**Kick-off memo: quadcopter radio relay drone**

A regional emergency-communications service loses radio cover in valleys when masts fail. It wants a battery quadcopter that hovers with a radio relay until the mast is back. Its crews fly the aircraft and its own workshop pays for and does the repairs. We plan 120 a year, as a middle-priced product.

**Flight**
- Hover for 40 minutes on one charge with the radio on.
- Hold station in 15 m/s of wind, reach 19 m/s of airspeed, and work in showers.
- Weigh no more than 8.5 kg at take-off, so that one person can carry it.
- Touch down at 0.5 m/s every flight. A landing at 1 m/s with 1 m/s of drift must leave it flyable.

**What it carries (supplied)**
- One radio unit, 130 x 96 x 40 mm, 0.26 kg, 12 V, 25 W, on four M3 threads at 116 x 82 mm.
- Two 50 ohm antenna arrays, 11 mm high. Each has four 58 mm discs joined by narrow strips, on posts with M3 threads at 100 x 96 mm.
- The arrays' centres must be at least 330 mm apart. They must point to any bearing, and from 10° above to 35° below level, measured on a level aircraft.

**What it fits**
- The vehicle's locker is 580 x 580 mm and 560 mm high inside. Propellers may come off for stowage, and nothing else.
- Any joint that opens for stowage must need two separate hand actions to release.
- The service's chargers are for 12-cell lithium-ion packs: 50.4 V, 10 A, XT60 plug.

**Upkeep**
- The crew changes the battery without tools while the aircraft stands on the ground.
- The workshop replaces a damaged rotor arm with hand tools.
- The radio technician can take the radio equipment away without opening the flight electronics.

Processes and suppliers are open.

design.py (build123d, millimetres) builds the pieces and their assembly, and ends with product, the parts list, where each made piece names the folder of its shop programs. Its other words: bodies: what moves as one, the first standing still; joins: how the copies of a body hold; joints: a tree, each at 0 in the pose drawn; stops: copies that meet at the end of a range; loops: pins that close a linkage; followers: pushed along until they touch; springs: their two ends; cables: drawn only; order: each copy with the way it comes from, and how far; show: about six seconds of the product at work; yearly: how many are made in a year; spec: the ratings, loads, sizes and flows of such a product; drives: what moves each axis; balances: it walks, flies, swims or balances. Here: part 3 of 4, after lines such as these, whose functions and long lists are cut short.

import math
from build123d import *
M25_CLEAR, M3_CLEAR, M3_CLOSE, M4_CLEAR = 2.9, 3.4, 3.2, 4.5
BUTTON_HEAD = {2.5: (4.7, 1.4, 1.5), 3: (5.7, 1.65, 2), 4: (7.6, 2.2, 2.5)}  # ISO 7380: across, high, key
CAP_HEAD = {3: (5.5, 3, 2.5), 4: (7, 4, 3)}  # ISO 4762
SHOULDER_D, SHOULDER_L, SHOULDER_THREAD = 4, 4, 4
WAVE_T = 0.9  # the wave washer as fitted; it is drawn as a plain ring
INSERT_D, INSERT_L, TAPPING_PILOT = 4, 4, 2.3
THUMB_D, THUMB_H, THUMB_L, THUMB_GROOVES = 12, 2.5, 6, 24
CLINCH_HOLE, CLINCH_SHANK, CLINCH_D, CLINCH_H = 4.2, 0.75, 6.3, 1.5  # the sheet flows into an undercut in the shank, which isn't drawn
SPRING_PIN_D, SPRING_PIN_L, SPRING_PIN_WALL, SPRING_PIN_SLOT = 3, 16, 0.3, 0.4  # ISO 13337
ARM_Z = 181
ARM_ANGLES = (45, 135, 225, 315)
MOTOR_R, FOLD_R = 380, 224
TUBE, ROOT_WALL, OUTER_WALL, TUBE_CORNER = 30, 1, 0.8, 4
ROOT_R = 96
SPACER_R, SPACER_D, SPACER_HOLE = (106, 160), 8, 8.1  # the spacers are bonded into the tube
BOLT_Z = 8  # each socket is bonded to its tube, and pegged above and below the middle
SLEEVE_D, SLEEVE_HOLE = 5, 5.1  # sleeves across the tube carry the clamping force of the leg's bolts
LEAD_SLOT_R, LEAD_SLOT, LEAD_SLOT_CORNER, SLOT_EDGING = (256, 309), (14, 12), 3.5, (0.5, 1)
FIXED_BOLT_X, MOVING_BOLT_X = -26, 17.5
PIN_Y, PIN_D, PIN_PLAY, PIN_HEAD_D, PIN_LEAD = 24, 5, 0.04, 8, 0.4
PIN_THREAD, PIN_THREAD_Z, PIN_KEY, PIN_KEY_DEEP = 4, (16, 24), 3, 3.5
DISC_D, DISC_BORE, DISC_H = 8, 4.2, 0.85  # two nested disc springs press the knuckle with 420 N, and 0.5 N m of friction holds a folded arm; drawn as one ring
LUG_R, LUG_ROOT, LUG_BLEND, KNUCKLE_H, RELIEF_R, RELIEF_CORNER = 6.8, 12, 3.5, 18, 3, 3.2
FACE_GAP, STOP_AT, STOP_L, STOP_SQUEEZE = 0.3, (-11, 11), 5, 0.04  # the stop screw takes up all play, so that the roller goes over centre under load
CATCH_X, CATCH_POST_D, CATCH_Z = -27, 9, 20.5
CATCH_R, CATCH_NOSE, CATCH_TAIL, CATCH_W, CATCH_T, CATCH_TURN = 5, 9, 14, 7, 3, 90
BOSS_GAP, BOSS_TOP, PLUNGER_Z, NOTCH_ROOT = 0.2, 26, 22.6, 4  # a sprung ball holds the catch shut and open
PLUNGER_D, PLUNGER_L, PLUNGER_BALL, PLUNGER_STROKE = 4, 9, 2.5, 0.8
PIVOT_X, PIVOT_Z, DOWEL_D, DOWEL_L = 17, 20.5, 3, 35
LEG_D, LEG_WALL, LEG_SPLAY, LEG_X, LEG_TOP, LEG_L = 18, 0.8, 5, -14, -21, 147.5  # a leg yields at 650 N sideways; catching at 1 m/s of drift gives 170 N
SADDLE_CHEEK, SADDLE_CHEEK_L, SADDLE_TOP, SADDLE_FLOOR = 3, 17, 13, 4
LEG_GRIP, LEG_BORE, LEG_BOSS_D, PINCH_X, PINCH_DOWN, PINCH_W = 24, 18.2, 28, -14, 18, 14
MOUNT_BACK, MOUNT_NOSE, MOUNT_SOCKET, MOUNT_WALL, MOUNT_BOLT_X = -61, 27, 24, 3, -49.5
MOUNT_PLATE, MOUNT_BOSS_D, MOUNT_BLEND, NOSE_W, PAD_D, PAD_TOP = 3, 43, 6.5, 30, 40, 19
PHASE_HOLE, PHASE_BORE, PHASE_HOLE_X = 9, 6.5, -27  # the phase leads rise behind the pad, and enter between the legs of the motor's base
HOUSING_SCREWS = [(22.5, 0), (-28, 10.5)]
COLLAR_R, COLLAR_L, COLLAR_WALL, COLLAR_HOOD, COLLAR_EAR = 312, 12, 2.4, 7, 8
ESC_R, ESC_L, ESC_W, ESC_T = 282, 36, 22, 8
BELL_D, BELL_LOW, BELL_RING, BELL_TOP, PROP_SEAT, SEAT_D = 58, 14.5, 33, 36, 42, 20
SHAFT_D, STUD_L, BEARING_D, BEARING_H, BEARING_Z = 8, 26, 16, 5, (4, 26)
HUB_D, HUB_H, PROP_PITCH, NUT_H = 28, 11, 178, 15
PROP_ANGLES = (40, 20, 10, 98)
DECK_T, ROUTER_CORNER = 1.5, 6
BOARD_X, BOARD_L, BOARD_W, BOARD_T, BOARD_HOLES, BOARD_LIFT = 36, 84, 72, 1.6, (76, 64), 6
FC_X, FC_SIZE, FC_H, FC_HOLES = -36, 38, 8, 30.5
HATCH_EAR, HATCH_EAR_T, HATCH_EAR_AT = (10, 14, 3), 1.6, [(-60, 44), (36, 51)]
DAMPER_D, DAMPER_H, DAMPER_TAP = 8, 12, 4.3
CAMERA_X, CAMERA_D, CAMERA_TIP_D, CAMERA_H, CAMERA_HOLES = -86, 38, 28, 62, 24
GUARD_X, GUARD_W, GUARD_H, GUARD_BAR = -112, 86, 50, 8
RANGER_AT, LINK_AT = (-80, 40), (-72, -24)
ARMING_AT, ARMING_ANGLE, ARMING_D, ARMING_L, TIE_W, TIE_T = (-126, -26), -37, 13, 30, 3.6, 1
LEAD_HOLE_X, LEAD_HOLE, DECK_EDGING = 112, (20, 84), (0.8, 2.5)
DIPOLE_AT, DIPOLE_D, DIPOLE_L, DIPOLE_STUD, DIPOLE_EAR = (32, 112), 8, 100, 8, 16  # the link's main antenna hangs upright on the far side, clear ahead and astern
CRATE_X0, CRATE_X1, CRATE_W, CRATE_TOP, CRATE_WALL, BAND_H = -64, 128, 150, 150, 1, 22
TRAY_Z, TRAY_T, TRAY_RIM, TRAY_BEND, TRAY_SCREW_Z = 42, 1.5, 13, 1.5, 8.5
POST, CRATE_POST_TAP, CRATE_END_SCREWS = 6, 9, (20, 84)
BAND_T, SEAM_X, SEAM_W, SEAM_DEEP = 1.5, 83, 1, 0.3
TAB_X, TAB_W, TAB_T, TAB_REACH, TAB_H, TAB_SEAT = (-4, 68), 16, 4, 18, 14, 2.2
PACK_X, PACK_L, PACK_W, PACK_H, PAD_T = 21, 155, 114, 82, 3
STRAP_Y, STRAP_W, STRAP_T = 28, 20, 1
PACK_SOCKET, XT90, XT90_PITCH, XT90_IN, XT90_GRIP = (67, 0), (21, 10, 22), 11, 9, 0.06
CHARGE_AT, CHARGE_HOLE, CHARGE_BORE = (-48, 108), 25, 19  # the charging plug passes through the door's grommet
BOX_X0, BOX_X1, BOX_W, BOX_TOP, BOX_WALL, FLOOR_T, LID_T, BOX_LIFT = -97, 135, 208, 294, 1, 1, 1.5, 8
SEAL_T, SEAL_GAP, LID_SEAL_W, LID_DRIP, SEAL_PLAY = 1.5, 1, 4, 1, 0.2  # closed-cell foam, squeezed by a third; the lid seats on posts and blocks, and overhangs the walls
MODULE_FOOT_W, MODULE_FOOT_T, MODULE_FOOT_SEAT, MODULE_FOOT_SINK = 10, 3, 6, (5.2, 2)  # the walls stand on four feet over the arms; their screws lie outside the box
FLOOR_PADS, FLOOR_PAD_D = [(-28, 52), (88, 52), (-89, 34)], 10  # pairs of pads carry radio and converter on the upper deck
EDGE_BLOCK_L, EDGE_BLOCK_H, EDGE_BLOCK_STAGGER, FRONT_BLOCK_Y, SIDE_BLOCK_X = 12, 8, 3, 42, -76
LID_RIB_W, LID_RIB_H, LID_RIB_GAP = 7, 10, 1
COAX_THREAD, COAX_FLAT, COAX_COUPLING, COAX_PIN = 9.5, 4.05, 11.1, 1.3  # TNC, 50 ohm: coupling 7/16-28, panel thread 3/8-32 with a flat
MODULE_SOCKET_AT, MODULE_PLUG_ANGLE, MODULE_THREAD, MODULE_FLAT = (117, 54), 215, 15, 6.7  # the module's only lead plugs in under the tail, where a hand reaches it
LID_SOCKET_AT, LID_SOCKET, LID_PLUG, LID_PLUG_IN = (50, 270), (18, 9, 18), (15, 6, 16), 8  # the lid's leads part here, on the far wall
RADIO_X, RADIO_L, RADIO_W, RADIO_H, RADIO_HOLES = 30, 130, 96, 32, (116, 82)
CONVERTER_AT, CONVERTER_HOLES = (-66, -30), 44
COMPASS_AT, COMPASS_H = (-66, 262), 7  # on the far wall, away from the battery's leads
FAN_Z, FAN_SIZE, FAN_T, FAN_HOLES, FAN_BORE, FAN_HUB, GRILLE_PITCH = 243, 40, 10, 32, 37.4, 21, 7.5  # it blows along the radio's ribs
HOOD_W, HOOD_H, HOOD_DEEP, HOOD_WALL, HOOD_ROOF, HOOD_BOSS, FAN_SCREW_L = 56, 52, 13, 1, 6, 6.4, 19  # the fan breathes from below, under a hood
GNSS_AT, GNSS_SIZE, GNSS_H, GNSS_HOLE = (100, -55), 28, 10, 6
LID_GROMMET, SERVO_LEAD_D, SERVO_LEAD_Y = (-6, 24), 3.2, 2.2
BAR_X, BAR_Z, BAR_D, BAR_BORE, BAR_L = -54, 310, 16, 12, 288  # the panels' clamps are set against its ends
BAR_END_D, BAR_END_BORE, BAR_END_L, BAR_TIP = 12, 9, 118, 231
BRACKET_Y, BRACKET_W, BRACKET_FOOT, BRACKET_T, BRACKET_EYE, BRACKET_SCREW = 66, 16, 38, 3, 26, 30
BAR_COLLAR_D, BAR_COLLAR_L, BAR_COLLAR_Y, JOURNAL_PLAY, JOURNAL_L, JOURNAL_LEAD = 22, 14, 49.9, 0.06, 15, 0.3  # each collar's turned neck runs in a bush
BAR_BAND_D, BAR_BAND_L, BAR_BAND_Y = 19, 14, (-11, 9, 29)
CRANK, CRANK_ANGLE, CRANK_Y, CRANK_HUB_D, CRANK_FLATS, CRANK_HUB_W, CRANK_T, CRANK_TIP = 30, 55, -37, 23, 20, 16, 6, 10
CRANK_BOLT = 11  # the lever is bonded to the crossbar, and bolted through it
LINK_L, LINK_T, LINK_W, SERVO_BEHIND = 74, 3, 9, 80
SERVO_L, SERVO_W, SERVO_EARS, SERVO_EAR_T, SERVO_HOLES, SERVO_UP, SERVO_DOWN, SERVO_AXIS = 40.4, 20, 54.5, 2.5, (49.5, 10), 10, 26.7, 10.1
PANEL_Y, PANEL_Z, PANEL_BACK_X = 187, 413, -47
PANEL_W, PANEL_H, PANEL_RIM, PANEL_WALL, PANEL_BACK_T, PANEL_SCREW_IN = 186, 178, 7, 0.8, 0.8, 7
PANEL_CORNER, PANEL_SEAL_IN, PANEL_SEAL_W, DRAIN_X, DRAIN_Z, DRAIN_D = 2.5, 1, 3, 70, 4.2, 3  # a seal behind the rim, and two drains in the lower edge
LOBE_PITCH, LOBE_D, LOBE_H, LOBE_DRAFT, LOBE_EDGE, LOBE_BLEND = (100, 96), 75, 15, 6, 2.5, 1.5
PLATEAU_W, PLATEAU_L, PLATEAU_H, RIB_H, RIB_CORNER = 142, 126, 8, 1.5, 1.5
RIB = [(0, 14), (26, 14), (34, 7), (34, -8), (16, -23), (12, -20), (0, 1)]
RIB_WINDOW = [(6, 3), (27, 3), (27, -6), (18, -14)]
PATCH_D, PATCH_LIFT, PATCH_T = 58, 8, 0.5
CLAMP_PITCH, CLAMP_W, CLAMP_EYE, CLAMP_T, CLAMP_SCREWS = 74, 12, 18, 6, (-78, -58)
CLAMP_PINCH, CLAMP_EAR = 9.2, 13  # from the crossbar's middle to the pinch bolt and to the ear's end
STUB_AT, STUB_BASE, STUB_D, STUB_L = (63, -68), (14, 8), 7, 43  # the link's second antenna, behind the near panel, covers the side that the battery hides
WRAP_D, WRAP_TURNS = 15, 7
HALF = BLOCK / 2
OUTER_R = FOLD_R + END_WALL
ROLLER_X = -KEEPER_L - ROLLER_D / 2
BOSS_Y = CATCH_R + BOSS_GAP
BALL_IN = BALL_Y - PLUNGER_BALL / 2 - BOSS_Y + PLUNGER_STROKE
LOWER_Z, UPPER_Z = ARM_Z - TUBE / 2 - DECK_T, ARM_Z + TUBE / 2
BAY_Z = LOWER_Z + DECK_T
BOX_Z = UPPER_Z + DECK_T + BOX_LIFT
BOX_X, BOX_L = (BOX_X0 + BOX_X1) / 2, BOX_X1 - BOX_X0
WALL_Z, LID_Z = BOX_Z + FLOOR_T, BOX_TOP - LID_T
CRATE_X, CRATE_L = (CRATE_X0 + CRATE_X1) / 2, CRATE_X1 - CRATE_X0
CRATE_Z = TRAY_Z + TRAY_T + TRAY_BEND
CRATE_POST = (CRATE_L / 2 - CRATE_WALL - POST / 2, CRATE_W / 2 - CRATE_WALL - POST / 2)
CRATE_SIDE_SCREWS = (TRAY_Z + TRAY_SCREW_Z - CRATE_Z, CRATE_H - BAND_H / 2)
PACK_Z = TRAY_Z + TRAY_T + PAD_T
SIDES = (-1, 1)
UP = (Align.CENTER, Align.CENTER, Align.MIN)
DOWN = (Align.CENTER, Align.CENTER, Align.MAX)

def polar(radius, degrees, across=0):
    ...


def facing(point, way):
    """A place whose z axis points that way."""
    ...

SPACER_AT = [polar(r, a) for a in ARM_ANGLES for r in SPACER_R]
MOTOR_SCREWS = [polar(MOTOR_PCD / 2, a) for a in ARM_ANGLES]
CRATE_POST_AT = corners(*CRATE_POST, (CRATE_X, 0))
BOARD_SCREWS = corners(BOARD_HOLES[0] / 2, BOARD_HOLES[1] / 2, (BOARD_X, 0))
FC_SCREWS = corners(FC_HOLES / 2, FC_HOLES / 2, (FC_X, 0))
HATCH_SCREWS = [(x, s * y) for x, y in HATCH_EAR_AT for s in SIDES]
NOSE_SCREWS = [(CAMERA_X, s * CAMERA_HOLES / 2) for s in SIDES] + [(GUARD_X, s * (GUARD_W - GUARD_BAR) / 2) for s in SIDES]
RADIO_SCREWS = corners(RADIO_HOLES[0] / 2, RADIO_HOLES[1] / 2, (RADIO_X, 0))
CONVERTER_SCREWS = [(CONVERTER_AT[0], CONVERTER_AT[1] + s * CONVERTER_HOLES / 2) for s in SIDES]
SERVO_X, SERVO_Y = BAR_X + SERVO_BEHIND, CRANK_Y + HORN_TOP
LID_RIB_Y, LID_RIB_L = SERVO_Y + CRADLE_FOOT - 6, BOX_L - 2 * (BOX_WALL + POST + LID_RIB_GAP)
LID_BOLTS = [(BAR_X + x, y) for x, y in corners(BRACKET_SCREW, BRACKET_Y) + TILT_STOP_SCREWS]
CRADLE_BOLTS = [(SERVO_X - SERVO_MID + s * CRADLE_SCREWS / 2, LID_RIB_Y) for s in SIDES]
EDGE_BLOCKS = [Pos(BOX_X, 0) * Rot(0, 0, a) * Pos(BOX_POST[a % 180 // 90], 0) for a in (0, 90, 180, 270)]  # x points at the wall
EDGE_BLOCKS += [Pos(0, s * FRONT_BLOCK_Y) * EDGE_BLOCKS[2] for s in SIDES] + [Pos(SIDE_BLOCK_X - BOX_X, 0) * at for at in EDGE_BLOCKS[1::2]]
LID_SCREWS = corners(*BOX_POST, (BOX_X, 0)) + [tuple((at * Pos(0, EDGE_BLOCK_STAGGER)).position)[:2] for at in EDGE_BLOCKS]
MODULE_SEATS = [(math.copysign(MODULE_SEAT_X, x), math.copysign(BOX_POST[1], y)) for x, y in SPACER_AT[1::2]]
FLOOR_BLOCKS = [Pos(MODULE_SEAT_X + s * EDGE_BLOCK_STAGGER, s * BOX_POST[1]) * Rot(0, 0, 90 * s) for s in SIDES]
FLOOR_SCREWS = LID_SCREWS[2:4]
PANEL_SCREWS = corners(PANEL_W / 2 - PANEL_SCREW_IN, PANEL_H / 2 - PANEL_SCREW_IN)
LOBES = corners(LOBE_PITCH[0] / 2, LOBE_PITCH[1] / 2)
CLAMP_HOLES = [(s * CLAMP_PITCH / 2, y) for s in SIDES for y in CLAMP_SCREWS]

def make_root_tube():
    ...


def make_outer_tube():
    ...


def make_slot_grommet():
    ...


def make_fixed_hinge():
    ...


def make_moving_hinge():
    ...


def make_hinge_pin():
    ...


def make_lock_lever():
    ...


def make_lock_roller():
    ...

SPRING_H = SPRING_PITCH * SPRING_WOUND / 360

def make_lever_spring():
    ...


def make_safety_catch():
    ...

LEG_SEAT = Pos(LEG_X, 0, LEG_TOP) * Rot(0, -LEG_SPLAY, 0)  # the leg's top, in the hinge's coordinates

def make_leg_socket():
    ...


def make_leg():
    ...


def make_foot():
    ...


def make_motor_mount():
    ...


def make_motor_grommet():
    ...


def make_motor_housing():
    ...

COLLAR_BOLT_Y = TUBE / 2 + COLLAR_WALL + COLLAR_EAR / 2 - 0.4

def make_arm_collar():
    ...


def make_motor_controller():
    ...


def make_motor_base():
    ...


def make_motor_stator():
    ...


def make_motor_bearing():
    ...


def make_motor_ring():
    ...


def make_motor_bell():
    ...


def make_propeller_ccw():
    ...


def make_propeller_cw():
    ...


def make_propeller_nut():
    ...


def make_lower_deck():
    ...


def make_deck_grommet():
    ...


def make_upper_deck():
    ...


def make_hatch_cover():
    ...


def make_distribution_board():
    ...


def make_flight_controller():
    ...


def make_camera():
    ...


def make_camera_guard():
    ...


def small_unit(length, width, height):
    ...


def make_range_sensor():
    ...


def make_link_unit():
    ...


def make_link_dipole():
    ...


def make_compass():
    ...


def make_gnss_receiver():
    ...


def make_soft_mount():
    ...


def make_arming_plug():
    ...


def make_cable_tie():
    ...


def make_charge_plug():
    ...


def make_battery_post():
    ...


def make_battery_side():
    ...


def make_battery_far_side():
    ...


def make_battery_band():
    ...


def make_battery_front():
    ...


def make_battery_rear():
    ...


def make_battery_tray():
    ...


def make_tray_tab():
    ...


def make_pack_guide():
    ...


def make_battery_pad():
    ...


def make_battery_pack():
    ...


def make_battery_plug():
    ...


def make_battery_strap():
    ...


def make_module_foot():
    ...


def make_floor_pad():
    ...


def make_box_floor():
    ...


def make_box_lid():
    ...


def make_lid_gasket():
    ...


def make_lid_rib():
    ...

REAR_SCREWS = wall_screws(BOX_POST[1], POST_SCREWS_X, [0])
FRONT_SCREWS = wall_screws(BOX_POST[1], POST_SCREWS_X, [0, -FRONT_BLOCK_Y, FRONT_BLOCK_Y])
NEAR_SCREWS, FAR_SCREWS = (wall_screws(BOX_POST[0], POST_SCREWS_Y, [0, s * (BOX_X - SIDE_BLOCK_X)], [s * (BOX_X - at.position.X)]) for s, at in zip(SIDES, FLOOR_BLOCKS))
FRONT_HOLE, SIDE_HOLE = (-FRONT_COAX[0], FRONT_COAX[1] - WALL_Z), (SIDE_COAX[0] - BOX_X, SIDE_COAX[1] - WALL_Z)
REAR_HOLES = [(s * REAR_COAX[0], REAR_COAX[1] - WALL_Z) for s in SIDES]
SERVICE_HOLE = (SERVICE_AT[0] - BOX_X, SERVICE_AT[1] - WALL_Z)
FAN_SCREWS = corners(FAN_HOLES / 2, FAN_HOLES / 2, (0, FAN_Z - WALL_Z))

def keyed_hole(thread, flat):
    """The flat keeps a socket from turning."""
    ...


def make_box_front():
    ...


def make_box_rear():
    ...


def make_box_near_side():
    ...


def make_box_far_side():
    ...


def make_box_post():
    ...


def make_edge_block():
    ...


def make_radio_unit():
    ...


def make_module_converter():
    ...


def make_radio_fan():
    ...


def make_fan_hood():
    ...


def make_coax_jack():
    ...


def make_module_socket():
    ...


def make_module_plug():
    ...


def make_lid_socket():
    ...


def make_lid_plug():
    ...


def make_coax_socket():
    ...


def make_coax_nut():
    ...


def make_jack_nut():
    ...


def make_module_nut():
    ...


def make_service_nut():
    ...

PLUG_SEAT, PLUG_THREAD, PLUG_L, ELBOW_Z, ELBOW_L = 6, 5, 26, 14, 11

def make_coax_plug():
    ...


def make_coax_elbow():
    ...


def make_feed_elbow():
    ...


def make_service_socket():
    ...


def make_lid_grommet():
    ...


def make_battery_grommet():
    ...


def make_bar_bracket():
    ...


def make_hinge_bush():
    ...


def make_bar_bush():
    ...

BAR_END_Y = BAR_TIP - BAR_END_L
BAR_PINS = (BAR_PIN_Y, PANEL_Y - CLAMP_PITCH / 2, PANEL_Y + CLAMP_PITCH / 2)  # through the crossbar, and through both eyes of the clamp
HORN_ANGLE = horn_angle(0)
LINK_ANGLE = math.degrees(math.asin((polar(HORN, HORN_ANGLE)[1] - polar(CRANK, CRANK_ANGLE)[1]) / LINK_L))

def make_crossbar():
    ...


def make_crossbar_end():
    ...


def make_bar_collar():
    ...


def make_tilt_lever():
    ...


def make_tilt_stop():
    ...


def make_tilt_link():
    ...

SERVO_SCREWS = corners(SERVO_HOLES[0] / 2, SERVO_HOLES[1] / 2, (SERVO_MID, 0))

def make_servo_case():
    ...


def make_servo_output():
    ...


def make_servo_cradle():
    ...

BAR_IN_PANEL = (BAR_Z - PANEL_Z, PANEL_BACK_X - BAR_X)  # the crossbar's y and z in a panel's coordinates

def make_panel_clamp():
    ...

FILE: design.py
def make_spiral_wrap():
    pitch = (CLAMP_PITCH - CLAMP_W - 1) / WRAP_TURNS
    with BuildPart() as wrap:  # its turns are drawn as rings
        Cylinder(WRAP_D / 2 - 1, pitch * WRAP_TURNS)
        with Locations(*[(0, 0, (k - (WRAP_TURNS - 1) / 2) * pitch) for k in range(WRAP_TURNS)]):
            Cylinder(WRAP_D / 2, pitch - 2)
        Cylinder(BAR_END_D / 2, CLAMP_PITCH, mode=Mode.SUBTRACT)
    return wrap.part


def cover_body(inset):
    with BuildPart() as body:
        with BuildSketch():
            RectangleRounded(PANEL_W - 2 * inset, PANEL_H - 2 * inset, PANEL_CORNER - inset)
        extrude(amount=PANEL_RIM - inset)
        if not inset:
            fillet(body.edges().group_by(Axis.Z)[-1], 1)
        with BuildPart(mode=Mode.PRIVATE) as plateau:
            Box(PLATEAU_W - 2 * inset, PLATEAU_L - 2 * inset, PANEL_RIM + PLATEAU_H - inset, align=UP)
            fillet(plateau.edges().group_by(Axis.Z)[-1], LOBE_EDGE - inset)
        with BuildPart(mode=Mode.PRIVATE) as lobe:
            foot, crown = (LOBE_D / 2 - inset, PANEL_RIM - inset), (LOBE_D / 2 - LOBE_H * math.tan(math.radians(LOBE_DRAFT)) - inset, PANEL_RIM + LOBE_H - inset)
            with BuildSketch(Plane.XZ) as section:
                Polygon((0, 0), (LOBE_D / 2 + 1.5 * LOBE_BLEND, 0), (LOBE_D / 2 + 1.5 * LOBE_BLEND, foot[1]), foot, crown, (0, crown[1]), align=None)
                fillet(section.vertices().sort_by_distance((*foot, 0))[0], LOBE_BLEND + inset)
                fillet(section.vertices().sort_by_distance((*crown, 0))[0], LOBE_EDGE - inset)
            revolve(axis=Axis.Z)
        add(plateau.part)
        with Locations(*LOBES):
            add(lobe.part)
    return body.part


def rim_band(outer, inner):
    """The strip between two distances from the panel's edge."""
    with BuildSketch() as band:
        for inset, mode in ((outer, Mode.ADD), (inner, Mode.SUBTRACT)):
            RectangleRounded(PANEL_W - 2 * inset, PANEL_H - 2 * inset, max(PANEL_CORNER - inset, 1), mode=mode)
    return band.sketch


def make_panel_gasket():
    with BuildPart() as gasket:  # adhesive on both faces
        extrude(rim_band(PANEL_SEAL_IN, PANEL_SEAL_IN + PANEL_SEAL_W), amount=SEAL_T)
    return gasket.part


def make_panel_cover():
    ledge = rim_band(PANEL_WALL, PANEL_SEAL_IN + PANEL_SEAL_W + SEAL_PLAY)
    outside, room = cover_body(0), cover_body(PANEL_WALL)
    with BuildPart() as cover:
        add(outside)
        add(room, mode=Mode.SUBTRACT)
        with BuildSketch(Plane.XY.offset(PANEL_RIM + PLATEAU_H)) as rib:  # the raised brace between the lobes
            Polygon(*RIB[::-1], align=None)
            Polygon(*RIB_WINDOW[::-1], align=None, mode=Mode.SUBTRACT)
            mirror(about=Plane.YZ)
            fillet([v for v in rib.vertices() if abs(v.X) > 0.01 or v.Y < RIB[0][1] - 0.01], RIB_CORNER)
        extrude(amount=RIB_H)
        with Locations(*PANEL_SCREWS):
            Cylinder(PANEL_SCREW_IN - 0.5, PANEL_RIM - 1, align=UP)
            with Locations((0, 0, PANEL_RIM)):
                CounterBoreHole(M3_CLEAR / 2, 3.1, 2)
        extrude(ledge, amount=SEAL_GAP + PANEL_WALL)  # the ledge presses the gasket, and the rim sets how far
        extrude(ledge, amount=SEAL_GAP, mode=Mode.SUBTRACT)
        with Locations(*[facing((s * DRAIN_X, -PANEL_H / 2, DRAIN_Z), (0, -1, 0)) for s in SIDES]):
            Hole(DRAIN_D / 2, 2 * PANEL_WALL)
    return cover.part


def make_panel_back():
    socket = keyed_hole(COAX_THREAD, COAX_FLAT)
    with BuildPart() as back:
        with BuildSketch():
            RectangleRounded(PANEL_W, PANEL_H, PANEL_CORNER)
            with Locations(*PANEL_SCREWS, *CLAMP_HOLES):
                Circle(CLINCH_HOLE / 2, mode=Mode.SUBTRACT)
            with Locations(*LOBES):
                Circle(M3_CLEAR / 2, mode=Mode.SUBTRACT)
            add(socket, mode=Mode.SUBTRACT)
        extrude(amount=-PANEL_BACK_T)
    return back.part


def make_antenna_array():
    with BuildPart() as array:  # a bought unit; only its envelope and posts are drawn
        with BuildSketch(Plane.XY.offset(PATCH_LIFT)):
            with Locations(*LOBES):
                Circle(PATCH_D / 2)
            with GridLocations(LOBE_PITCH[0], 0, 2, 1):
                Rectangle(5, LOBE_PITCH[1])
            Rectangle(LOBE_PITCH[0], 5)
        extrude(amount=PATCH_T)
        with Locations((0, 0, PATCH_LIFT)):  # the eyelet that the socket's centre contact is soldered into
            Cylinder(1.5, 3, align=UP)
            Cylinder(COAX_PIN / 2 + 0.04, 3, align=UP, mode=Mode.SUBTRACT)
        with Locations(*LOBES):
            Cylinder(3, PATCH_LIFT, align=UP)
            Cylinder(1.5, PATCH_LIFT - 1, align=UP, mode=Mode.SUBTRACT)
    return array.part


def make_link_antenna():
    base = small_unit(STUB_BASE[0], STUB_BASE[0], STUB_BASE[1])
    with BuildPart() as antenna:
        add(base)
        Cylinder(STUB_D / 2, STUB_L, align=UP)
        fillet(antenna.edges().group_by(Axis.Z)[-1], 2.5)
    return antenna.part


# ---------------------------------------------------------------- standard parts

def screw(d, length, head=BUTTON_HEAD):
    across, high, key = head[d]
    with BuildPart() as part:
        if head is BUTTON_HEAD:
            with BuildSketch(Plane.XZ):
                with BuildLine():
                    Polyline((across * 0.22, high), (0, high), (0, 0), (across / 2, 0), (across / 2, 0.25))
                    RadiusArc((across / 2, 0.25), (across * 0.22, high), -across * 0.6)
                make_face()
            revolve(axis=Axis.Z)
        else:
            Cylinder(across / 2, high, align=UP)
        Cylinder(d / 2, length, align=DOWN)
        with BuildSketch(Plane.XY.offset(high)):
            RegularPolygon(key / 2, 6, major_radius=False)
        extrude(amount=-0.55 * high, mode=Mode.SUBTRACT)
    return part.part


def make_lock_nut(d=3):
    flats, hexagon, collar, high = {3: (5.5, 2.4, 5.2, 4), 4: (7, 3.2, 6.2, 5)}[d]
    with BuildPart() as nut:  # ISO 10511
        with BuildSketch():
            RegularPolygon(flats / 2, 6, major_radius=False)
        extrude(amount=hexagon)
        Cylinder(collar / 2, high, align=UP)
        Cylinder(d / 2, high, align=UP, mode=Mode.SUBTRACT)
    return nut.part


def sleeve(outside, bore, length, align=UP):
    with BuildPart() as part:
        Cylinder(outside / 2, length, align=align)
        Cylinder(bore / 2, length, align=align, mode=Mode.SUBTRACT)
    return part.part


def make_shoulder_screw():
    with BuildPart() as part:  # z = 0 is the shoulder's seat
        Cylinder(SHOULDER_D / 2, SHOULDER_L, align=UP)
        Cylinder(1.5, SHOULDER_THREAD, align=DOWN)
        with Locations((0, 0, SHOULDER_L)):
            Cylinder(3.5, 2.5, align=UP)
        with BuildSketch(Plane.XY.offset(SHOULDER_L + 2.5)):
            RegularPolygon(1.25, 6, major_radius=False)
        extrude(amount=-1.6, mode=Mode.SUBTRACT)
    return part.part


def make_dowel():
    with BuildPart() as dowel:
        Cylinder(DOWEL_D / 2, DOWEL_L, align=UP)
        chamfer(dowel.edges().filter_by(GeomType.CIRCLE), 0.3)
    return dowel.part


def make_plunger_body():
    r = PLUNGER_BALL / 2
    lip = 0.12 * r
    with BuildPart() as body:
        Cylinder(PLUNGER_D / 2, PLUNGER_L, align=DOWN)
        chamfer(body.edges().filter_by(GeomType.CIRCLE), 0.08 * PLUNGER_D)
        Hole(math.sqrt(r * r - (r - PLUNGER_STROKE - lip) ** 2) + 0.02, lip)  # rolled in, keeps the ball
        with Locations((0, 0, -lip)):
            Cylinder(r + 0.05, 0.6 * PLUNGER_L, align=DOWN, mode=Mode.SUBTRACT)  # room for the spring
        with Locations((0, 0, -PLUNGER_L)):
            Box(2 * PLUNGER_D, 0.6, 0.7, align=UP, mode=Mode.SUBTRACT)
    return body.part


def make_plunger_ball():
    with BuildPart() as ball:
        with Locations((0, 0, PLUNGER_STROKE - PLUNGER_BALL / 2)):
            Sphere(PLUNGER_BALL / 2)
    return ball.part


def make_thumb_screw():
    with BuildPart() as part:
        Cylinder(THUMB_D / 2, THUMB_H, align=UP)
        with PolarLocations(THUMB_D / 2, THUMB_GROOVES):
            Box(0.6, 0.6, THUMB_H, rotation=(0, 0, 45), align=UP, mode=Mode.SUBTRACT)
        Cylinder(1.5, THUMB_L, align=DOWN)
    return part.part


def make_clinch_nut():
    with BuildPart() as nut:
        Cylinder(CLINCH_D / 2, CLINCH_H, align=UP)
        Cylinder(CLINCH_HOLE / 2, CLINCH_SHANK, align=DOWN)
        Cylinder(1.5, 4, mode=Mode.SUBTRACT)
    return nut.part


def make_set_screw(d=3, length=3):
    with BuildPart() as part:
        Cylinder(d / 2, length, align=DOWN)
        with BuildSketch():
            RegularPolygon(d / 4, 6, major_radius=False)
        extrude(amount=-0.4 * length, mode=Mode.SUBTRACT)
    return part.part


def tapping_screw(length):
    with BuildPart() as part:
        Cylinder(2.75, 2.4, align=UP)
        fillet(part.edges().group_by(Axis.Z)[-1], 1)
        Cylinder(1.45, length - 2.3, align=DOWN)
        with Locations((0, 0, 2.3 - length)):
            Cone(0.3, 1.45, 2.3, align=DOWN)
    return part.part


def make_spring_pin():
    with BuildPart() as pin:
        Cylinder(SPRING_PIN_D / 2, SPRING_PIN_L)
        chamfer(pin.edges().filter_by(GeomType.CIRCLE), 2 * SPRING_PIN_WALL, SPRING_PIN_WALL / 2)
        Cylinder(SPRING_PIN_D / 2 - SPRING_PIN_WALL, SPRING_PIN_L, mode=Mode.SUBTRACT)
        with Locations((SPRING_PIN_D / 2, 0)):
            Box(SPRING_PIN_D, SPRING_PIN_SLOT, SPRING_PIN_L, mode=Mode.SUBTRACT)
    return pin.part


# ---------------------------------------------------------------- where the copies lie

FLIP, TO_LEFT, TO_RIGHT = Rot(180, 0, 0), Rot(-90, 0, 0), Rot(90, 0, 0)  # z turned to -z, +y and -y
ARMS = [Rot(0, 0, a) * Pos(0, 0, ARM_Z) for a in ARM_ANGLES]
HINGES = [arm * Pos(FOLD_R, 0) for arm in ARMS]
MOUNTS = [arm * Pos(MOTOR_R, 0) for arm in ARMS]
MOTORS = [mount * Pos(0, 0, PAD_TOP) for mount in MOUNTS]
PROPS = [motor * Pos(0, 0, PROP_SEAT) * Rot(0, 0, blade - a) for motor, blade, a in zip(MOTORS, PROP_ANGLES, ARM_ANGLES)]
LEGS = [hinge * LEG_SEAT for hinge in HINGES]
COLLARS = [arm * Pos(COLLAR_R, 0) for arm in ARMS]
FRONT, REAR = Location(Plane((BOX_X0, 0, WALL_Z), (0, -1, 0), (-1, 0, 0))), Location(Plane((BOX_X1, 0, WALL_Z), (0, 1, 0), (1, 0, 0)))
NEAR, FAR = Location(Plane((BOX_X, -BOX_W / 2, WALL_Z), (1, 0, 0), (0, -1, 0))), Location(Plane((BOX_X, BOX_W / 2, WALL_Z), (-1, 0, 0), (0, 1, 0)))
CRATE_SIDES = [Location(Plane((CRATE_X, s * (CRATE_W / 2 - CRATE_WALL), CRATE_Z), (-s, 0, 0), (0, s, 0))) for s in SIDES]
CRATE_ENDS = [Location(Plane((CRATE_X + s * (CRATE_L / 2 - CRATE_WALL), 0, CRATE_Z), (0, s, 0), (s, 0, 0))) for s in SIDES]
TABS = [Pos(x, s * (CRATE_W / 2 + TRAY_T), TRAY_Z) * Rot(0, 0, 90 - 90 * s) for x in TAB_X for s in SIDES]
PANELS = [Location(Plane((PANEL_BACK_X, s * PANEL_Y, PANEL_Z), (0, -1, 0), (-1, 0, 0))) for s in SIDES]
BAR = Pos(BAR_X, 0, BAR_Z)
SERVO = Location(Plane((SERVO_X, SERVO_Y, BAR_Z), (-1, 0, 0), (0, -1, 0)))
CRANK_AT = BAR * Pos(0, CRANK_Y) * TO_RIGHT * Rot(0, 0, CRANK_ANGLE)
LINK_EYES = [CRANK_AT * Pos(CRANK, 0) * Rot(0, 0, LINK_ANGLE - CRANK_ANGLE) * Pos(x, 0) for x in (0, LINK_L)]
BAR_COLLARS = [BAR * Pos(0, s * BAR_COLLAR_Y) * (TO_LEFT if s > 0 else TO_RIGHT) * Rot(0, 0, -60 * s) for s in SIDES]
ARMING = Location(Plane((*ARMING_AT, BAY_Z + ARMING_D / 2), (*polar(1, ARMING_ANGLE + 90), 0), (*polar(1, ARMING_ANGLE), 0)))
CHARGE_WAY = Vector(0.45, -0.45, -0.77).normalized()
CHARGE_PLUG = Location(Plane((159, -100, 50), CHARGE_WAY.cross(Vector(-1, -1, 0)), CHARGE_WAY))
JACKS = [FRONT * Pos(*FRONT_HOLE), NEAR * Pos(*SIDE_HOLE), *[REAR * Pos(*p) for p in REAR_HOLES]]
COAX = [p * Pos(0, 0, -PANEL_BACK_T) * Rot(0, 180, 0) for p in PANELS]
MODULE_SOCKET = Pos(*MODULE_SOCKET_AT, BOX_Z) * Rot(0, 180, 0)
LID_SOCKET_MOUTH = Location(Plane((LID_SOCKET_AT[0], BOX_W / 2 - BOX_WALL - LID_SOCKET[1] / 2, LID_SOCKET_AT[1]), (0, 0, 1), (-1, 0, 0)))


def each(bases, *offsets):
    return [base * step for base in bases for step in offsets]


def level(points, z, turn=Rot()):
    return [Pos(x, y, z) * turn for x, y in points]


def socket_bolts(bases, x, y):
    return each(bases, *[Pos(x, y, s * BOLT_Z) * (TO_LEFT if y > 0 else TO_RIGHT) for s in SIDES])


ARM_SPACERS = level(SPACER_AT, BAY_Z)
AT = {
    "Lower deck": [Pos(0, 0, LOWER_Z)],
    "Deck grommet": [Pos(LEAD_HOLE_X, 0, LOWER_Z + DECK_T / 2)],
    "Upper deck": [Pos(0, 0, UPPER_Z)],
    "Hatch cover": [Pos(0, 0, UPPER_Z + DECK_T)],
    "Hatch screw": level(HATCH_SCREWS, UPPER_Z + DECK_T + HATCH_EAR_T),
    "Hatch nut": level(HATCH_SCREWS, UPPER_Z, FLIP),
    "Deck spacer": ARM_SPACERS,
    "Deck screw, thread lock": level(SPACER_AT, LOWER_Z, FLIP) + level(SPACER_AT[::2], UPPER_Z + DECK_T),
    "Root tube": each(ARMS, Pos(ROOT_R, 0)),
    "Fixed hinge": HINGES,
    "Moving hinge": HINGES,
    "Hinge bush": each(HINGES, Pos(0, PIN_Y, KNUCKLE_H / 2), Pos(0, PIN_Y, -KNUCKLE_H / 2) * FLIP),
    "Hinge pin": each(HINGES, Pos(0, PIN_Y)),
    "Disc springs": each(HINGES, Pos(0, PIN_Y, HALF)),
    "Pin nut": each(HINGES, Pos(0, PIN_Y, HALF + DISC_H)),
    "Stop screw, thread lock": each(HINGES, facing((FACE_GAP + STOP_SQUEEZE, *STOP_AT), (1, 0, 0))),
    "Ball plunger, thread lock": each(HINGES, Pos(CATCH_X, BOSS_Y, PLUNGER_Z) * TO_RIGHT),
    "Plunger ball": each(HINGES, Pos(CATCH_X, BOSS_Y + BALL_IN, PLUNGER_Z) * TO_RIGHT),
    "Lock lever": HINGES,
    "Lock roller": each(HINGES, Pos(ROLLER_X, 0, PIVOT_Z) * TO_RIGHT),
    "Roller dowel": each(HINGES, Pos(ROLLER_X, DOWEL_L / 2, PIVOT_Z) * TO_RIGHT),
    "Pivot dowel": each(HINGES, Pos(PIVOT_X, DOWEL_L / 2, PIVOT_Z) * TO_RIGHT),
    "Lever spring": each(HINGES, Pos(PIVOT_X, SPRING_H / 2, PIVOT_Z) * TO_RIGHT),
    "Safety catch": each(HINGES, Pos(CATCH_X, 0, CATCH_Z)),
    "Shoulder screw": each(HINGES, Pos(CATCH_X, 0, CATCH_Z)) + LINK_EYES,
    "Wave washer": each(HINGES, Pos(CATCH_X, 0, CATCH_Z + CATCH_T + 0.05)) + each(LINK_EYES, Pos(0, 0, LINK_T + 0.05)),
    "Leg socket": HINGES,
    "Saddle bolt": socket_bolts(HINGES, FIXED_BOLT_X, -HALF - SADDLE_CHEEK),
    "Saddle nut": socket_bolts(HINGES, FIXED_BOLT_X, HALF + SADDLE_CHEEK),
    "Leg": LEGS,
    "Foot": each(LEGS, Pos(0, 0, -LEG_L)),
    "Pinch bolt": each(LEGS, Pos(PINCH_X, -PINCH_W / 2, -PINCH_DOWN) * TO_RIGHT) + each(COLLARS, Pos(0, COLLAR_BOLT_Y, PINCH_W / 2)),
    "Pinch nut": each(LEGS, Pos(PINCH_X, PINCH_W / 2, -PINCH_DOWN) * TO_LEFT) + each(COLLARS, Pos(0, COLLAR_BOLT_Y, -PINCH_W / 2) * FLIP),
    "Outer tube": each(ARMS, Pos(OUTER_R, 0)),
    "Tube bolt": [at for bases, x in ((HINGES, MOVING_BOLT_X), (MOUNTS, MOUNT_BOLT_X)) for base in bases for s in SIDES for at in socket_bolts([base], x, s * HALF)],
    "Tube sleeve": socket_bolts(HINGES, FIXED_BOLT_X, -TUBE / 2),
    "Slot grommet": each(ARMS, *[Pos(r, (OUTER_WALL - TUBE) / 2) * TO_RIGHT for r in LEAD_SLOT_R]),
    "Motor controller": each(ARMS, Pos(ESC_R, -TUBE / 2)),
    "Arm collar": COLLARS,
    "Motor mount": MOUNTS,
    "Motor grommet": each(MOUNTS, Pos(PHASE_HOLE_X, 0, HALF)),
    "Motor housing": MOUNTS,
    "Housing screw": each(MOUNTS, *level(HOUSING_SCREWS, HALF - MOUNT_PLATE - 3, FLIP)),
    "Motor screw, thread lock": each(MOUNTS, *level(MOTOR_SCREWS, HALF - MOUNT_PLATE, FLIP)),
    "Motor base": MOTORS,
    "Motor stator": MOTORS,
    "Motor bearing": each(MOTORS, *[Pos(0, 0, z) for z in BEARING_Z]),
    "Motor magnet ring": MOTORS,
    "Motor bell": MOTORS,
    "Propeller CCW": PROPS[::2],
    "Propeller CW": PROPS[1::2],
    "Propeller nut": each(PROPS, Pos(0, 0, HUB_H)),
    "Distribution board": [Pos(BOARD_X, 0, BAY_Z + BOARD_LIFT)],
    "Board spacer": level(BOARD_SCREWS, BAY_Z),
    "Board bolt": level(BOARD_SCREWS, BAY_Z + BOARD_LIFT + BOARD_T),
    "Board nut": level(BOARD_SCREWS, LOWER_Z, FLIP),
    "Flight controller": [Pos(FC_X, 0, BAY_Z + DAMPER_H)],
    "Soft mount": level(FC_SCREWS, BAY_Z),
    "Soft mount screw": level(FC_SCREWS, LOWER_Z, FLIP),
    "Controller screw": level(FC_SCREWS, BAY_Z + DAMPER_H + 2.5),
    "Camera": [Pos(CAMERA_X, 0, LOWER_Z)],
    "Camera guard": [Pos(GUARD_X, 0, LOWER_Z)],
    "Threaded insert": level(NOSE_SCREWS[2:], LOWER_Z) + each(TABS, Pos(0, -TRAY_T - CRATE_WALL, TRAY_SCREW_Z) * TO_LEFT),
    "Camera screw": level(NOSE_SCREWS, BAY_Z),  # with a nylon patch: liquid thread lock would craze the camera's case
    "Hanger screw, thread lock": level(CRATE_POST_AT, BAY_Z),
    "Range sensor": [Pos(*RANGER_AT, LOWER_Z) * FLIP],
    "Link unit": [Pos(*LINK_AT, BAY_Z)],
    "Link dipole": [Pos(*DIPOLE_AT, LOWER_Z)],
    "Compass": [Pos(COMPASS_AT[0], BOX_W / 2 - BOX_WALL, COMPASS_AT[1]) * TO_RIGHT],
    "GNSS receiver": [Pos(*GNSS_AT, BOX_TOP)],
    "Arming plug": [ARMING],
    "Cable tie": [ARMING],
    "Charge plug": [CHARGE_PLUG],
    "Battery post": level(CRATE_POST_AT, CRATE_Z),
    "Battery side": CRATE_SIDES[:1],
    "Battery far side": CRATE_SIDES[1:],
    "Battery band": each(CRATE_SIDES, Pos(0, CRATE_SIDE_SCREWS[1], CRATE_WALL)),
    "Battery front": CRATE_ENDS[:1],
    "Battery rear": CRATE_ENDS[1:],
    "Battery grommet": [CRATE_ENDS[1] * Pos(CHARGE_AT[0], CHARGE_AT[1] - CRATE_Z, CRATE_WALL)],
    "Door screw": each(CRATE_ENDS[1:], *[Pos(s * CRATE_POST[1], CRATE_END_SCREWS[1], CRATE_WALL) for s in SIDES]),
    "Battery wall screw": each(CRATE_ENDS[:1], *[Pos(s * CRATE_POST[1], z, CRATE_WALL) for s in SIDES for z in CRATE_END_SCREWS]) + each(CRATE_SIDES, *[Pos(s * CRATE_POST[0], CRATE_SIDE_SCREWS[1], CRATE_WALL + BAND_T) for s in SIDES]),
    "Tray screw": each(CRATE_SIDES, *[Pos(s * CRATE_POST[0], CRATE_SIDE_SCREWS[0], CRATE_WALL + TRAY_T) for s in SIDES]),
    "Battery tray": [Pos(CRATE_X, 0, TRAY_Z)],
    "Tray tab": TABS,
    "Pack guide": each(TABS, Pos(0, -TRAY_T - CRATE_WALL, TRAY_T)),
    "Tab screw": each(TABS, Pos(0, TAB_SEAT, TRAY_SCREW_Z) * TO_LEFT),
    "Battery pad": [Pos(PACK_X, 0, TRAY_Z + TRAY_T)],
    "Battery pack": [Pos(PACK_X, 0, PACK_Z)],
    "Battery plug": [Pos(PACK_X, 0, PACK_Z) * Pos(*PACK_SOCKET, PACK_H - XT90_IN) * Rot(0, 0, 90)],
    "Battery strap": [Pos(PACK_X, s * STRAP_Y, TRAY_Z) for s in SIDES],
    "Module foot": [Pos(x, y, UPPER_Z + DECK_T) * Rot(0, 0, math.degrees(math.atan2(v - y, u - x))) for (x, y), (u, v) in zip(SPACER_AT[1::2], MODULE_SEATS)],
    "Foot screw": level(MODULE_SEATS, BOX_Z - BOX_LIFT + MODULE_FOOT_SINK[1], FLIP),
    "Floor pad": level([(x, s * y) for x, y in FLOOR_PADS for s in SIDES], BOX_Z),
    "Module screw, thread lock": level(SPACER_AT[1::2], UPPER_Z + DECK_T + MODULE_FOOT_T),
    "Box floor": [Pos(0, 0, BOX_Z)],
    "Box lid": [Pos(0, 0, LID_Z)],
    "Lid gasket": [Pos(0, 0, LID_Z - SEAL_T)],
    "Box front": [FRONT],
    "Box rear": [REAR],
    "Box near side": [NEAR],
    "Box far side": [FAR],
    "Box post": level(LID_SCREWS[:4], WALL_Z),
    "Edge block": each(EDGE_BLOCKS, Pos(0, 0, LID_Z - EDGE_BLOCK_H / 2)) + each(FLOOR_BLOCKS, Pos(0, 0, WALL_Z + EDGE_BLOCK_H / 2)),
    "Box screw": level(FLOOR_SCREWS, BOX_Z, FLIP) + each([FRONT], *level(FRONT_SCREWS, 0)) + each([REAR], *level(REAR_SCREWS, 0)) + each([NEAR], *level(NEAR_SCREWS, 0)) + each([FAR], *level(FAR_SCREWS, 0)),
    "Lid screw": level(LID_SCREWS, BOX_TOP),
    "Module socket": [MODULE_SOCKET * Pos(0, 0, -FLOOR_T)],
    "Module nut": [MODULE_SOCKET],
    "Module plug": [MODULE_SOCKET * Pos(0, 0, PLUG_SEAT) * Rot(0, 0, 180 - MODULE_PLUG_ANGLE)],
    "Lid socket": [LID_SOCKET_MOUTH],
    "Lid plug": [LID_SOCKET_MOUTH * Pos(0, 0, -LID_PLUG_IN)],
    "Lid grommet": [Pos(*LID_GROMMET, BOX_TOP)],
    "Radio unit": [Pos(RADIO_X, 0, WALL_Z + BOARD_LIFT)],
    "Radio spacer": level(RADIO_SCREWS, WALL_Z),
    "Radio screw": level(RADIO_SCREWS, BOX_Z, FLIP),
    "Radio fan": [REAR * Pos(0, FAN_Z - WALL_Z, -BOX_WALL) * FLIP],
    "Fan hood": [REAR * Pos(0, FAN_Z - WALL_Z)],
    "Fan screw": each([REAR], *level(FAN_SCREWS, -BOX_WALL - FAN_T, FLIP)),
    "Module converter": [Pos(*CONVERTER_AT, WALL_Z)],
    "Converter screw": level(CONVERTER_SCREWS, BOX_Z, FLIP),
    "Coax socket": COAX,
    "Coax nut": each(COAX, Pos(0, 0, -PANEL_BACK_T) * FLIP),
    "Coax jack": each(JACKS, Pos(0, 0, -BOX_WALL)),
    "Jack nut": JACKS + [Pos(*DIPOLE_AT, BAY_Z)],
    "Coax elbow": [JACKS[0] * Pos(0, 0, PLUG_SEAT), JACKS[1] * Pos(0, 0, PLUG_SEAT) * Rot(0, 0, 140)],
    "Feed elbow": each(JACKS[2:], Pos(0, 0, PLUG_SEAT) * Rot(0, 0, 180)),  # tails straight up, so that the feeds rise clear of the lid's edge and the rear propellers
    "Coax plug": each(COAX, Pos(0, 0, PLUG_SEAT)),
    "Service socket": [NEAR * Pos(*SERVICE_HOLE)],
    "Service nut": [NEAR * Pos(*SERVICE_HOLE, -BOX_WALL) * FLIP],

    "Bar bracket": [BAR * Pos(0, s * BRACKET_Y) * Rot(0, 0, 90 - 90 * s) for s in SIDES],
    "Tilt stop": [BAR],
    "Bar bush": [BAR * facing((0, s * (BRACKET_Y - BRACKET_W / 2), 0), (0, -s, 0)) for s in SIDES],
    "Lid bolt": level(LID_BOLTS, BOX_TOP + BRACKET_T),
    "Lid rib": [Pos(BOX_X, LID_RIB_Y, LID_Z - LID_RIB_H / 2)],
    "Cradle bolt": level(CRADLE_BOLTS, BOX_TOP + BRACKET_T),
    "Lid nut": level(LID_BOLTS, LID_Z, FLIP) + level(CRADLE_BOLTS, LID_Z - LID_RIB_H, FLIP),
    "Crossbar": [BAR],
    "Crossbar end": [BAR * Pos(0, s * BAR_END_Y) * (TO_LEFT if s > 0 else TO_RIGHT) for s in SIDES],
    "Bar collar": BAR_COLLARS,
    "Bar band": [BAR * Pos(0, y + BAR_BAND_L / 2) * TO_RIGHT for y in BAR_BAND_Y],
    "Bar pin": [BAR * Pos(0, s * y) * Rot(0, -90, 0) for s in SIDES for y in BAR_PINS],
    "Set screw, thread lock": each(BAR_COLLARS, facing((BAR_D / 2 + 3, 0, 0), (1, 0, 0))),
    "Tilt lever": [CRANK_AT],
    "Tilt link": [LINK_EYES[0] * Pos(LINK_L / 2, 0)],
    "Cross bolt": [CRANK_AT * Pos(0, CRANK_FLATS / 2, -CRANK_BOLT) * TO_LEFT] + each(PANELS, *[Pos(s * CLAMP_PITCH / 2, BAR_IN_PANEL[0] - CLAMP_PINCH, BAR_IN_PANEL[1] + CLAMP_EYE / 2) for s in SIDES]),
    "Cross nut": [CRANK_AT * Pos(0, -CRANK_FLATS / 2, -CRANK_BOLT) * TO_RIGHT] + each(PANELS, *[Pos(s * CLAMP_PITCH / 2, BAR_IN_PANEL[0] - CLAMP_PINCH, BAR_IN_PANEL[1] - CLAMP_EYE / 2) * FLIP for s in SIDES]),
    "Servo cradle": [SERVO],
    "Servo case": [SERVO],
    "Servo output": [SERVO * Rot(0, 0, 180 + HORN_ANGLE)],
    "Servo screw": each([SERVO], *level(SERVO_SCREWS, SERVO_EAR_T)),
    "Panel clamp": PANELS,
    "Spiral wrap": [BAR * Pos(0, s * PANEL_Y) * TO_RIGHT for s in SIDES],
    "Panel back": PANELS,
    "Panel cover": PANELS,
    "Panel gasket": PANELS,
    "Antenna array": PANELS,
    "Link antenna": [PANELS[0] * Pos(*STUB_AT, -PANEL_BACK_T) * FLIP],
    "Array screw": each(PANELS, *level(LOBES, -PANEL_BACK_T, FLIP)),
    "Clinch nut": each(PANELS, *level(PANEL_SCREWS, -PANEL_BACK_T, FLIP), *level(CLAMP_HOLES, 0)),
    "Cover screw": each(PANELS, *level(PANEL_SCREWS, PANEL_RIM - 2)),
    "Clamp screw, thread lock": each(PANELS, *level(CLAMP_HOLES, -PANEL_BACK_T - CLAMP_T, FLIP)),
}


def placed(name, piece):
    return [at * piece for at in AT[name]]


if __name__ == "__main__":
    lock_nut, dowel, spacer, box_screw = make_lock_nut(), make_dowel(), sleeve(6, M3_CLOSE, BOARD_LIFT), screw(2.5, 6)
    m3 = {length: screw(3, length) for length in (4, 5, 6, 8, 10, 12, 16, 20, 25)}
    assembly = Compound(children=[
        *placed("Lower deck", make_lower_deck()),  # Lower deck
        *placed("Deck grommet", make_deck_grommet()),  # Deck grommet
        *placed("Upper deck", make_upper_deck()),  # Upper deck
        *placed("Hatch cover", make_hatch_cover()),  # Hatch cover
        *placed("Hatch screw", m3[5]),  # Hatch screw
        *placed("Hatch nut", make_clinch_nut()),  # Hatch nut
        *placed("Deck spacer", sleeve(SPACER_D, 4, TUBE)),  # Deck spacer
        *placed("Deck screw, thread lock", screw(4, 10)),  # Deck screw, thread lock
        *placed("Root tube", make_root_tube()),  # Root tube
        *placed("Fixed hinge", make_fixed_hinge()),  # Fixed hinge
        *placed("Moving hinge", make_moving_hinge()),  # Moving hinge
        *placed("Hinge bush", make_hinge_bush()),  # Hinge bush
        *placed("Hinge pin", make_hinge_pin()),  # Hinge pin
        *placed("Disc springs", sleeve(DISC_D, DISC_BORE, DISC_H)),  # Disc springs
        *placed("Pin nut", make_lock_nut(PIN_THREAD)),  # Pin nut
        *placed("Stop screw, thread lock", make_set_screw(4, STOP_L)),  # Stop screw, thread lock
        *placed("Ball plunger, thread lock", make_plunger_body()),  # Ball plunger, thread lock
        *placed("Plunger ball", make_plunger_ball()),  # Plunger ball
        *placed("Lock lever", make_lock_lever()),  # Lock lever
        *placed("Lock roller", make_lock_roller()),  # Lock roller
        *placed("Roller dowel", dowel),  # Roller dowel
        *placed("Pivot dowel", dowel),  # Pivot dowel
        *placed("Lever spring", make_lever_spring()),  # Lever spring
        *placed("Safety catch", make_safety_catch()),  # Safety catch
        *placed("Shoulder screw", make_shoulder_screw()),  # Shoulder screw
        *placed("Wave washer", sleeve(8, 4.3, WAVE_T)),  # Wave washer
        *placed("Leg socket", make_leg_socket()),  # Leg socket
        *placed("Saddle bolt", screw(3, 45, CAP_HEAD)),  # Saddle bolt
        *placed("Saddle nut", lock_nut),  # Saddle nut
        *placed("Leg", make_leg()),  # Leg
        *placed("Foot", make_foot()),  # Foot
        *placed("Pinch bolt", m3[20]),  # Pinch bolt
        *placed("Pinch nut", lock_nut),  # Pinch nut
        *placed("Outer tube", make_outer_tube()),  # Outer tube
        *placed("Tube bolt", m3[4]),  # Tube bolt
        *placed("Slot grommet", make_slot_grommet()),  # Slot grommet
        *placed("Tube sleeve", sleeve(SLEEVE_D, M3_CLOSE, TUBE, DOWN)),  # Tube sleeve
        *placed("Motor controller", make_motor_controller()),  # Motor controller
        *placed("Arm collar", make_arm_collar()),  # Arm collar
        *placed("Motor mount", make_motor_mount()),  # Motor mount
        *placed("Motor grommet", make_motor_grommet()),  # Motor grommet
        *placed("Motor housing", make_motor_housing()),  # Motor housing
        *placed("Housing screw", m3[6]),  # Housing screw
        *placed("Motor screw, thread lock", screw(4, 10)),  # Motor screw, thread lock
        *placed("Motor base", make_motor_base()),  # Motor base
        *placed("Motor stator", make_motor_stator()),  # Motor stator
        *placed("Motor bearing", make_motor_bearing()),  # Motor bearing
        *placed("Motor magnet ring", make_motor_ring()),  # Motor magnet ring
        *placed("Motor bell", make_motor_bell()),  # Motor bell
        *placed("Propeller CCW", make_propeller_ccw()),  # Propeller CCW
        *placed("Propeller CW", make_propeller_cw()),  # Propeller CW
        *placed("Propeller nut", make_propeller_nut()),  # Propeller nut
        *placed("Distribution board", make_distribution_board()),  # Distribution board
        *placed("Board spacer", spacer),  # Board spacer
        *placed("Board bolt", m3[16]),  # Board bolt
        *placed("Board nut", lock_nut),  # Board nut
        *placed("Flight controller", make_flight_controller()),  # Flight controller
        *placed("Soft mount", make_soft_mount()),  # Soft mount
        *placed("Soft mount screw", m3[5]),  # Soft mount screw
        *placed("Controller screw", m3[6]),  # Controller screw
        *placed("Camera", make_camera()),  # Camera
        *placed("Camera guard", make_camera_guard()),  # Camera guard
        *placed("Threaded insert", sleeve(INSERT_D, 3, INSERT_L, DOWN)),  # Threaded insert
        *placed("Camera screw", m3[6]),  # Camera screw
        *placed("Hanger screw, thread lock", m3[8]),  # Hanger screw, thread lock
        *placed("Range sensor", make_range_sensor()),  # Range sensor
        *placed("Link unit", make_link_unit()),  # Link unit
        *placed("Link dipole", make_link_dipole()),  # Link dipole
        *placed("Compass", make_compass()),  # Compass
        *placed("GNSS receiver", make_gnss_receiver()),  # GNSS receiver
        *placed("Arming plug", make_arming_plug()),  # Arming plug
        *placed("Cable tie", make_cable_tie()),  # Cable tie
        *placed("Charge plug", make_charge_plug()),  # Charge plug
        *placed("Battery post", make_battery_post()),  # Battery post
        *placed("Battery side", make_battery_side()),  # Battery side
        *placed("Battery far side", make_battery_far_side()),  # Battery far side
        *placed("Battery band", make_battery_band()),  # Battery band
        *placed("Battery front", make_battery_front()),  # Battery front
        *placed("Battery rear", make_battery_rear()),  # Battery rear
        *placed("Battery grommet", make_battery_grommet()),  # Battery grommet
        *placed("Door screw", make_thumb_screw()),  # Door screw
        *placed("Battery wall screw", m3[8]),  # Battery wall screw
        *placed("Tray screw", m3[8]),  # Tray screw
        *placed("Battery tray", make_battery_tray()),  # Battery tray
        *placed("Tray tab", make_tray_tab()),  # Tray tab
        *placed("Pack guide", make_pack_guide()),  # Pack guide
        *placed("Tab screw", m3[10]),  # Tab screw
        *placed("Battery pad", make_battery_pad()),  # Battery pad
        *placed("Battery pack", make_battery_pack()),  # Battery pack
        *placed("Battery plug", make_battery_plug()),  # Battery plug
        *placed("Battery strap", make_battery_strap()),  # Battery strap
        *placed("Module foot", make_module_foot()),  # Module foot
        *placed("Foot screw", screw(2.5, 12)),  # Foot screw
        *placed("Floor pad", make_floor_pad()),  # Floor pad
        *placed("Module screw, thread lock", screw(4, 12)),  # Module screw, thread lock
        *placed("Box floor", make_box_floor()),  # Box floor
        *placed("Box lid", make_box_lid()),  # Box lid
        *placed("Lid gasket", make_lid_gasket()),  # Lid gasket
        *placed("Box front", make_box_front()),  # Box front
        *placed("Box rear", make_box_rear()),  # Box rear
        *placed("Box near side", make_box_near_side()),  # Box near side
        *placed("Box far side", make_box_far_side()),  # Box far side
        *placed("Box post", make_box_post()),  # Box post
        *placed("Edge block", make_edge_block()),  # Edge block
        *placed("Box screw", box_screw),  # Box screw
        *placed("Lid screw", box_screw),  # Lid screw
        *placed("Module socket", make_module_socket()),  # Module socket
        *placed("Module nut", make_module_nut()),  # Module nut
        *placed("Module plug", make_module_plug()),  # Module plug
        *placed("Lid socket", make_lid_socket()),  # Lid socket
        *placed("Lid plug", make_lid_plug()),  # Lid plug
        *placed("Lid grommet", make_lid_grommet()),  # Lid grommet
        *placed("Radio unit", make_radio_unit()),  # Radio unit
        *placed("Radio spacer", spacer),  # Radio spacer
        *placed("Radio screw", m3[12]),  # Radio screw
        *placed("Radio fan", make_radio_fan()),  # Radio fan
        *placed("Fan hood", make_fan_hood()),  # Fan hood
        *placed("Fan screw", tapping_screw(FAN_SCREW_L)),  # Fan screw
        *placed("Module converter", make_module_converter()),  # Module converter
        *placed("Converter screw", m3[6]),  # Converter screw
        *placed("Coax socket", make_coax_socket()),  # Coax socket
        *placed("Coax nut", make_coax_nut()),  # Coax nut
        *placed("Coax jack", make_coax_jack()),  # Coax jack
        *placed("Jack nut", make_jack_nut()),  # Jack nut
        *placed("Coax elbow", make_coax_elbow()),  # Coax elbow
        *placed("Feed elbow", make_feed_elbow()),  # Feed elbow
        *placed("Coax plug", make_coax_plug()),  # Coax plug
        *placed("Service socket", make_service_socket()),  # Service socket
        *placed("Service nut", make_service_nut()),  # Service nut
        *placed("Bar bracket", make_bar_bracket()),  # Bar bracket
        *placed("Tilt stop", make_tilt_stop()),  # Tilt stop
        *placed("Bar bush", make_bar_bush()),  # Bar bush
        *placed("Lid bolt", m3[10]),  # Lid bolt
        *placed("Lid rib", make_lid_rib()),  # Lid rib
        *placed("Cradle bolt", m3[20]),  # Cradle bolt
        *placed("Lid nut", lock_nut),  # Lid nut
        *placed("Crossbar", make_crossbar()),  # Crossbar
        *placed("Crossbar end", make_crossbar_end()),  # Crossbar end
        *placed("Bar collar", make_bar_collar()),  # Bar collar
        *placed("Bar band", sleeve(BAR_BAND_D, BAR_D + 0.04, BAR_BAND_L)),  # Bar band
        *placed("Bar pin", make_spring_pin()),  # Bar pin
        *placed("Set screw, thread lock", make_set_screw()),  # Set screw, thread lock
        *placed("Tilt lever", make_tilt_lever()),  # Tilt lever
        *placed("Tilt link", make_tilt_link()),  # Tilt link
        *placed("Cross bolt", m3[25]),  # Cross bolt
        *placed("Cross nut", lock_nut),  # Cross nut
        *placed("Servo cradle", make_servo_cradle()),  # Servo cradle
        *placed("Servo case", make_servo_case()),  # Servo case
        *placed("Servo output", make_servo_output()),  # Servo output
        *placed("Servo screw", tapping_screw(9.5)),  # Servo screw
        *placed("Panel clamp", make_panel_clamp()),  # Panel clamp
        *placed("Spiral wrap", make_spiral_wrap()),  # Spiral wrap
        *placed("Panel back", make_panel_back()),  # Panel back
        *placed("Panel cover", make_panel_cover()),  # Panel cover
        *placed("Panel gasket", make_panel_gasket()),  # Panel gasket
        *placed("Antenna array", make_antenna_array()),  # Antenna array
        *placed("Link antenna", make_link_antenna()),  # Link antenna
        *placed("Array screw", m3[6]),  # Array screw
        *placed("Clinch nut", make_clinch_nut()),  # Clinch nut
        *placed("Cover screw", m3[8]),  # Cover screw
        *placed("Clamp screw, thread lock", m3[10]),  # Clamp screw, thread lock
    ])


# ---------------------------------------------------------------- the product

def copies(name, *numbers):
    return [f"{name}-{n}" for n in numbers or range(1, len(AT[name]) + 1)]


def share(name, k, count=1, first=0):
    """The copies that belong to arm or panel k."""
    return copies(name, *range(first + k * count + 1, first + (k + 1) * count + 1))


def place_of(copy):
    name, _, number = copy.rpartition("-")
    return AT[name][int(number) - 1]


def spot(at, *point):
    return [round(v, 3) for v in (at * Pos(*point)).position]


def way(at, *direction):
    return [round(v, 5) for v in (at * Pos(*direction)).position - at.position]


def put(names, direction=(0, 0, 1), travel=40):
    return {"put": names if isinstance(names, list) else [names], "from": [round(v, 5) for v in direction], "travel": travel}


def along_axes(names, travel=15, sign=1):
    """Steps that bring screws, nuts and the like in along their own axes."""
    ways = {}
    for name in names:
        ways.setdefault(tuple(way(place_of(name), 0, 0, sign)), []).append(name)
    return [put(group, direction, travel) for direction, group in ways.items()]


def aside(name, steps, direction, travel):
    return [{"group": name, "steps": steps}, put("@" + name, direction, travel)]


def made(name, material, finish, **more):
    return {name: {"folder": name.lower().replace(" ", "_"), "material": material, "finish": finish, **more}}


def bought(name, what, finish=None, material=None, grams=None, **more):
    told = {"finish": finish, "material": material, "grams": grams}
    return {name: {"bought": what, **{key: value for key, value in told.items() if value}, **more}}


def thread(d, start, end, male=False, pitch=None):
    return {"male": male, "d": d, "pitch": pitch or {2.5: 0.45, 3: 0.5, 4: 0.7, 8: 1.25}[d], "from": list(start), "to": list(end)}


def tapped(d, points, z0, z1):
    return [thread(d, (*p, z0), (*p, z1)) for p in points]


LAMINATE, ALLOY, HARD_ALLOY, SHEET, STEEL = "phenolic laminate", "aluminium 6061-T6", "aluminium 7075-T6", "aluminium 5052-H32", "stainless steel 303"
CARBON, ANODISED, NYLON, GOLD = "#3b3c3f plastic", "black anodised", "#232426 plastic", "brass"
MOTOR = "brushless outrunner motor 5015, 260 KV, 43.2 V 35 A, shaft M8"
SERVO_NAME = "hobby servo standard 65 g, digital, with potentiometer, 7.4 V, 3.2 N m, metal arm"
COAX_PITCH, COUPLING_PITCH, SMA_PITCH = 0.8, 0.9, 0.7  # 3/8-32, 7/16-28 and 1/4-36
PLUNGER = "ball plunger M4 x 9, slot, steel, 4 to 9 N"

PIECES = {}
for name in ("Crossbar", "Crossbar end", "Battery side", "Battery far side", "Battery band", "Battery front", "Battery rear",
             "Box floor", "Box lid", "Box front", "Box rear", "Box near side", "Box far side", "Lid rib"):
    PIECES |= made(name, LAMINATE, CARBON)
for name in ("Root tube", "Outer tube", "Fixed hinge", "Moving hinge", "Lock lever", "Motor mount", "Battery post", "Box post", "Edge block", "Module foot", "Bar collar", "Tilt lever", "Panel back"):
    PIECES |= made(name, ALLOY, ANODISED)
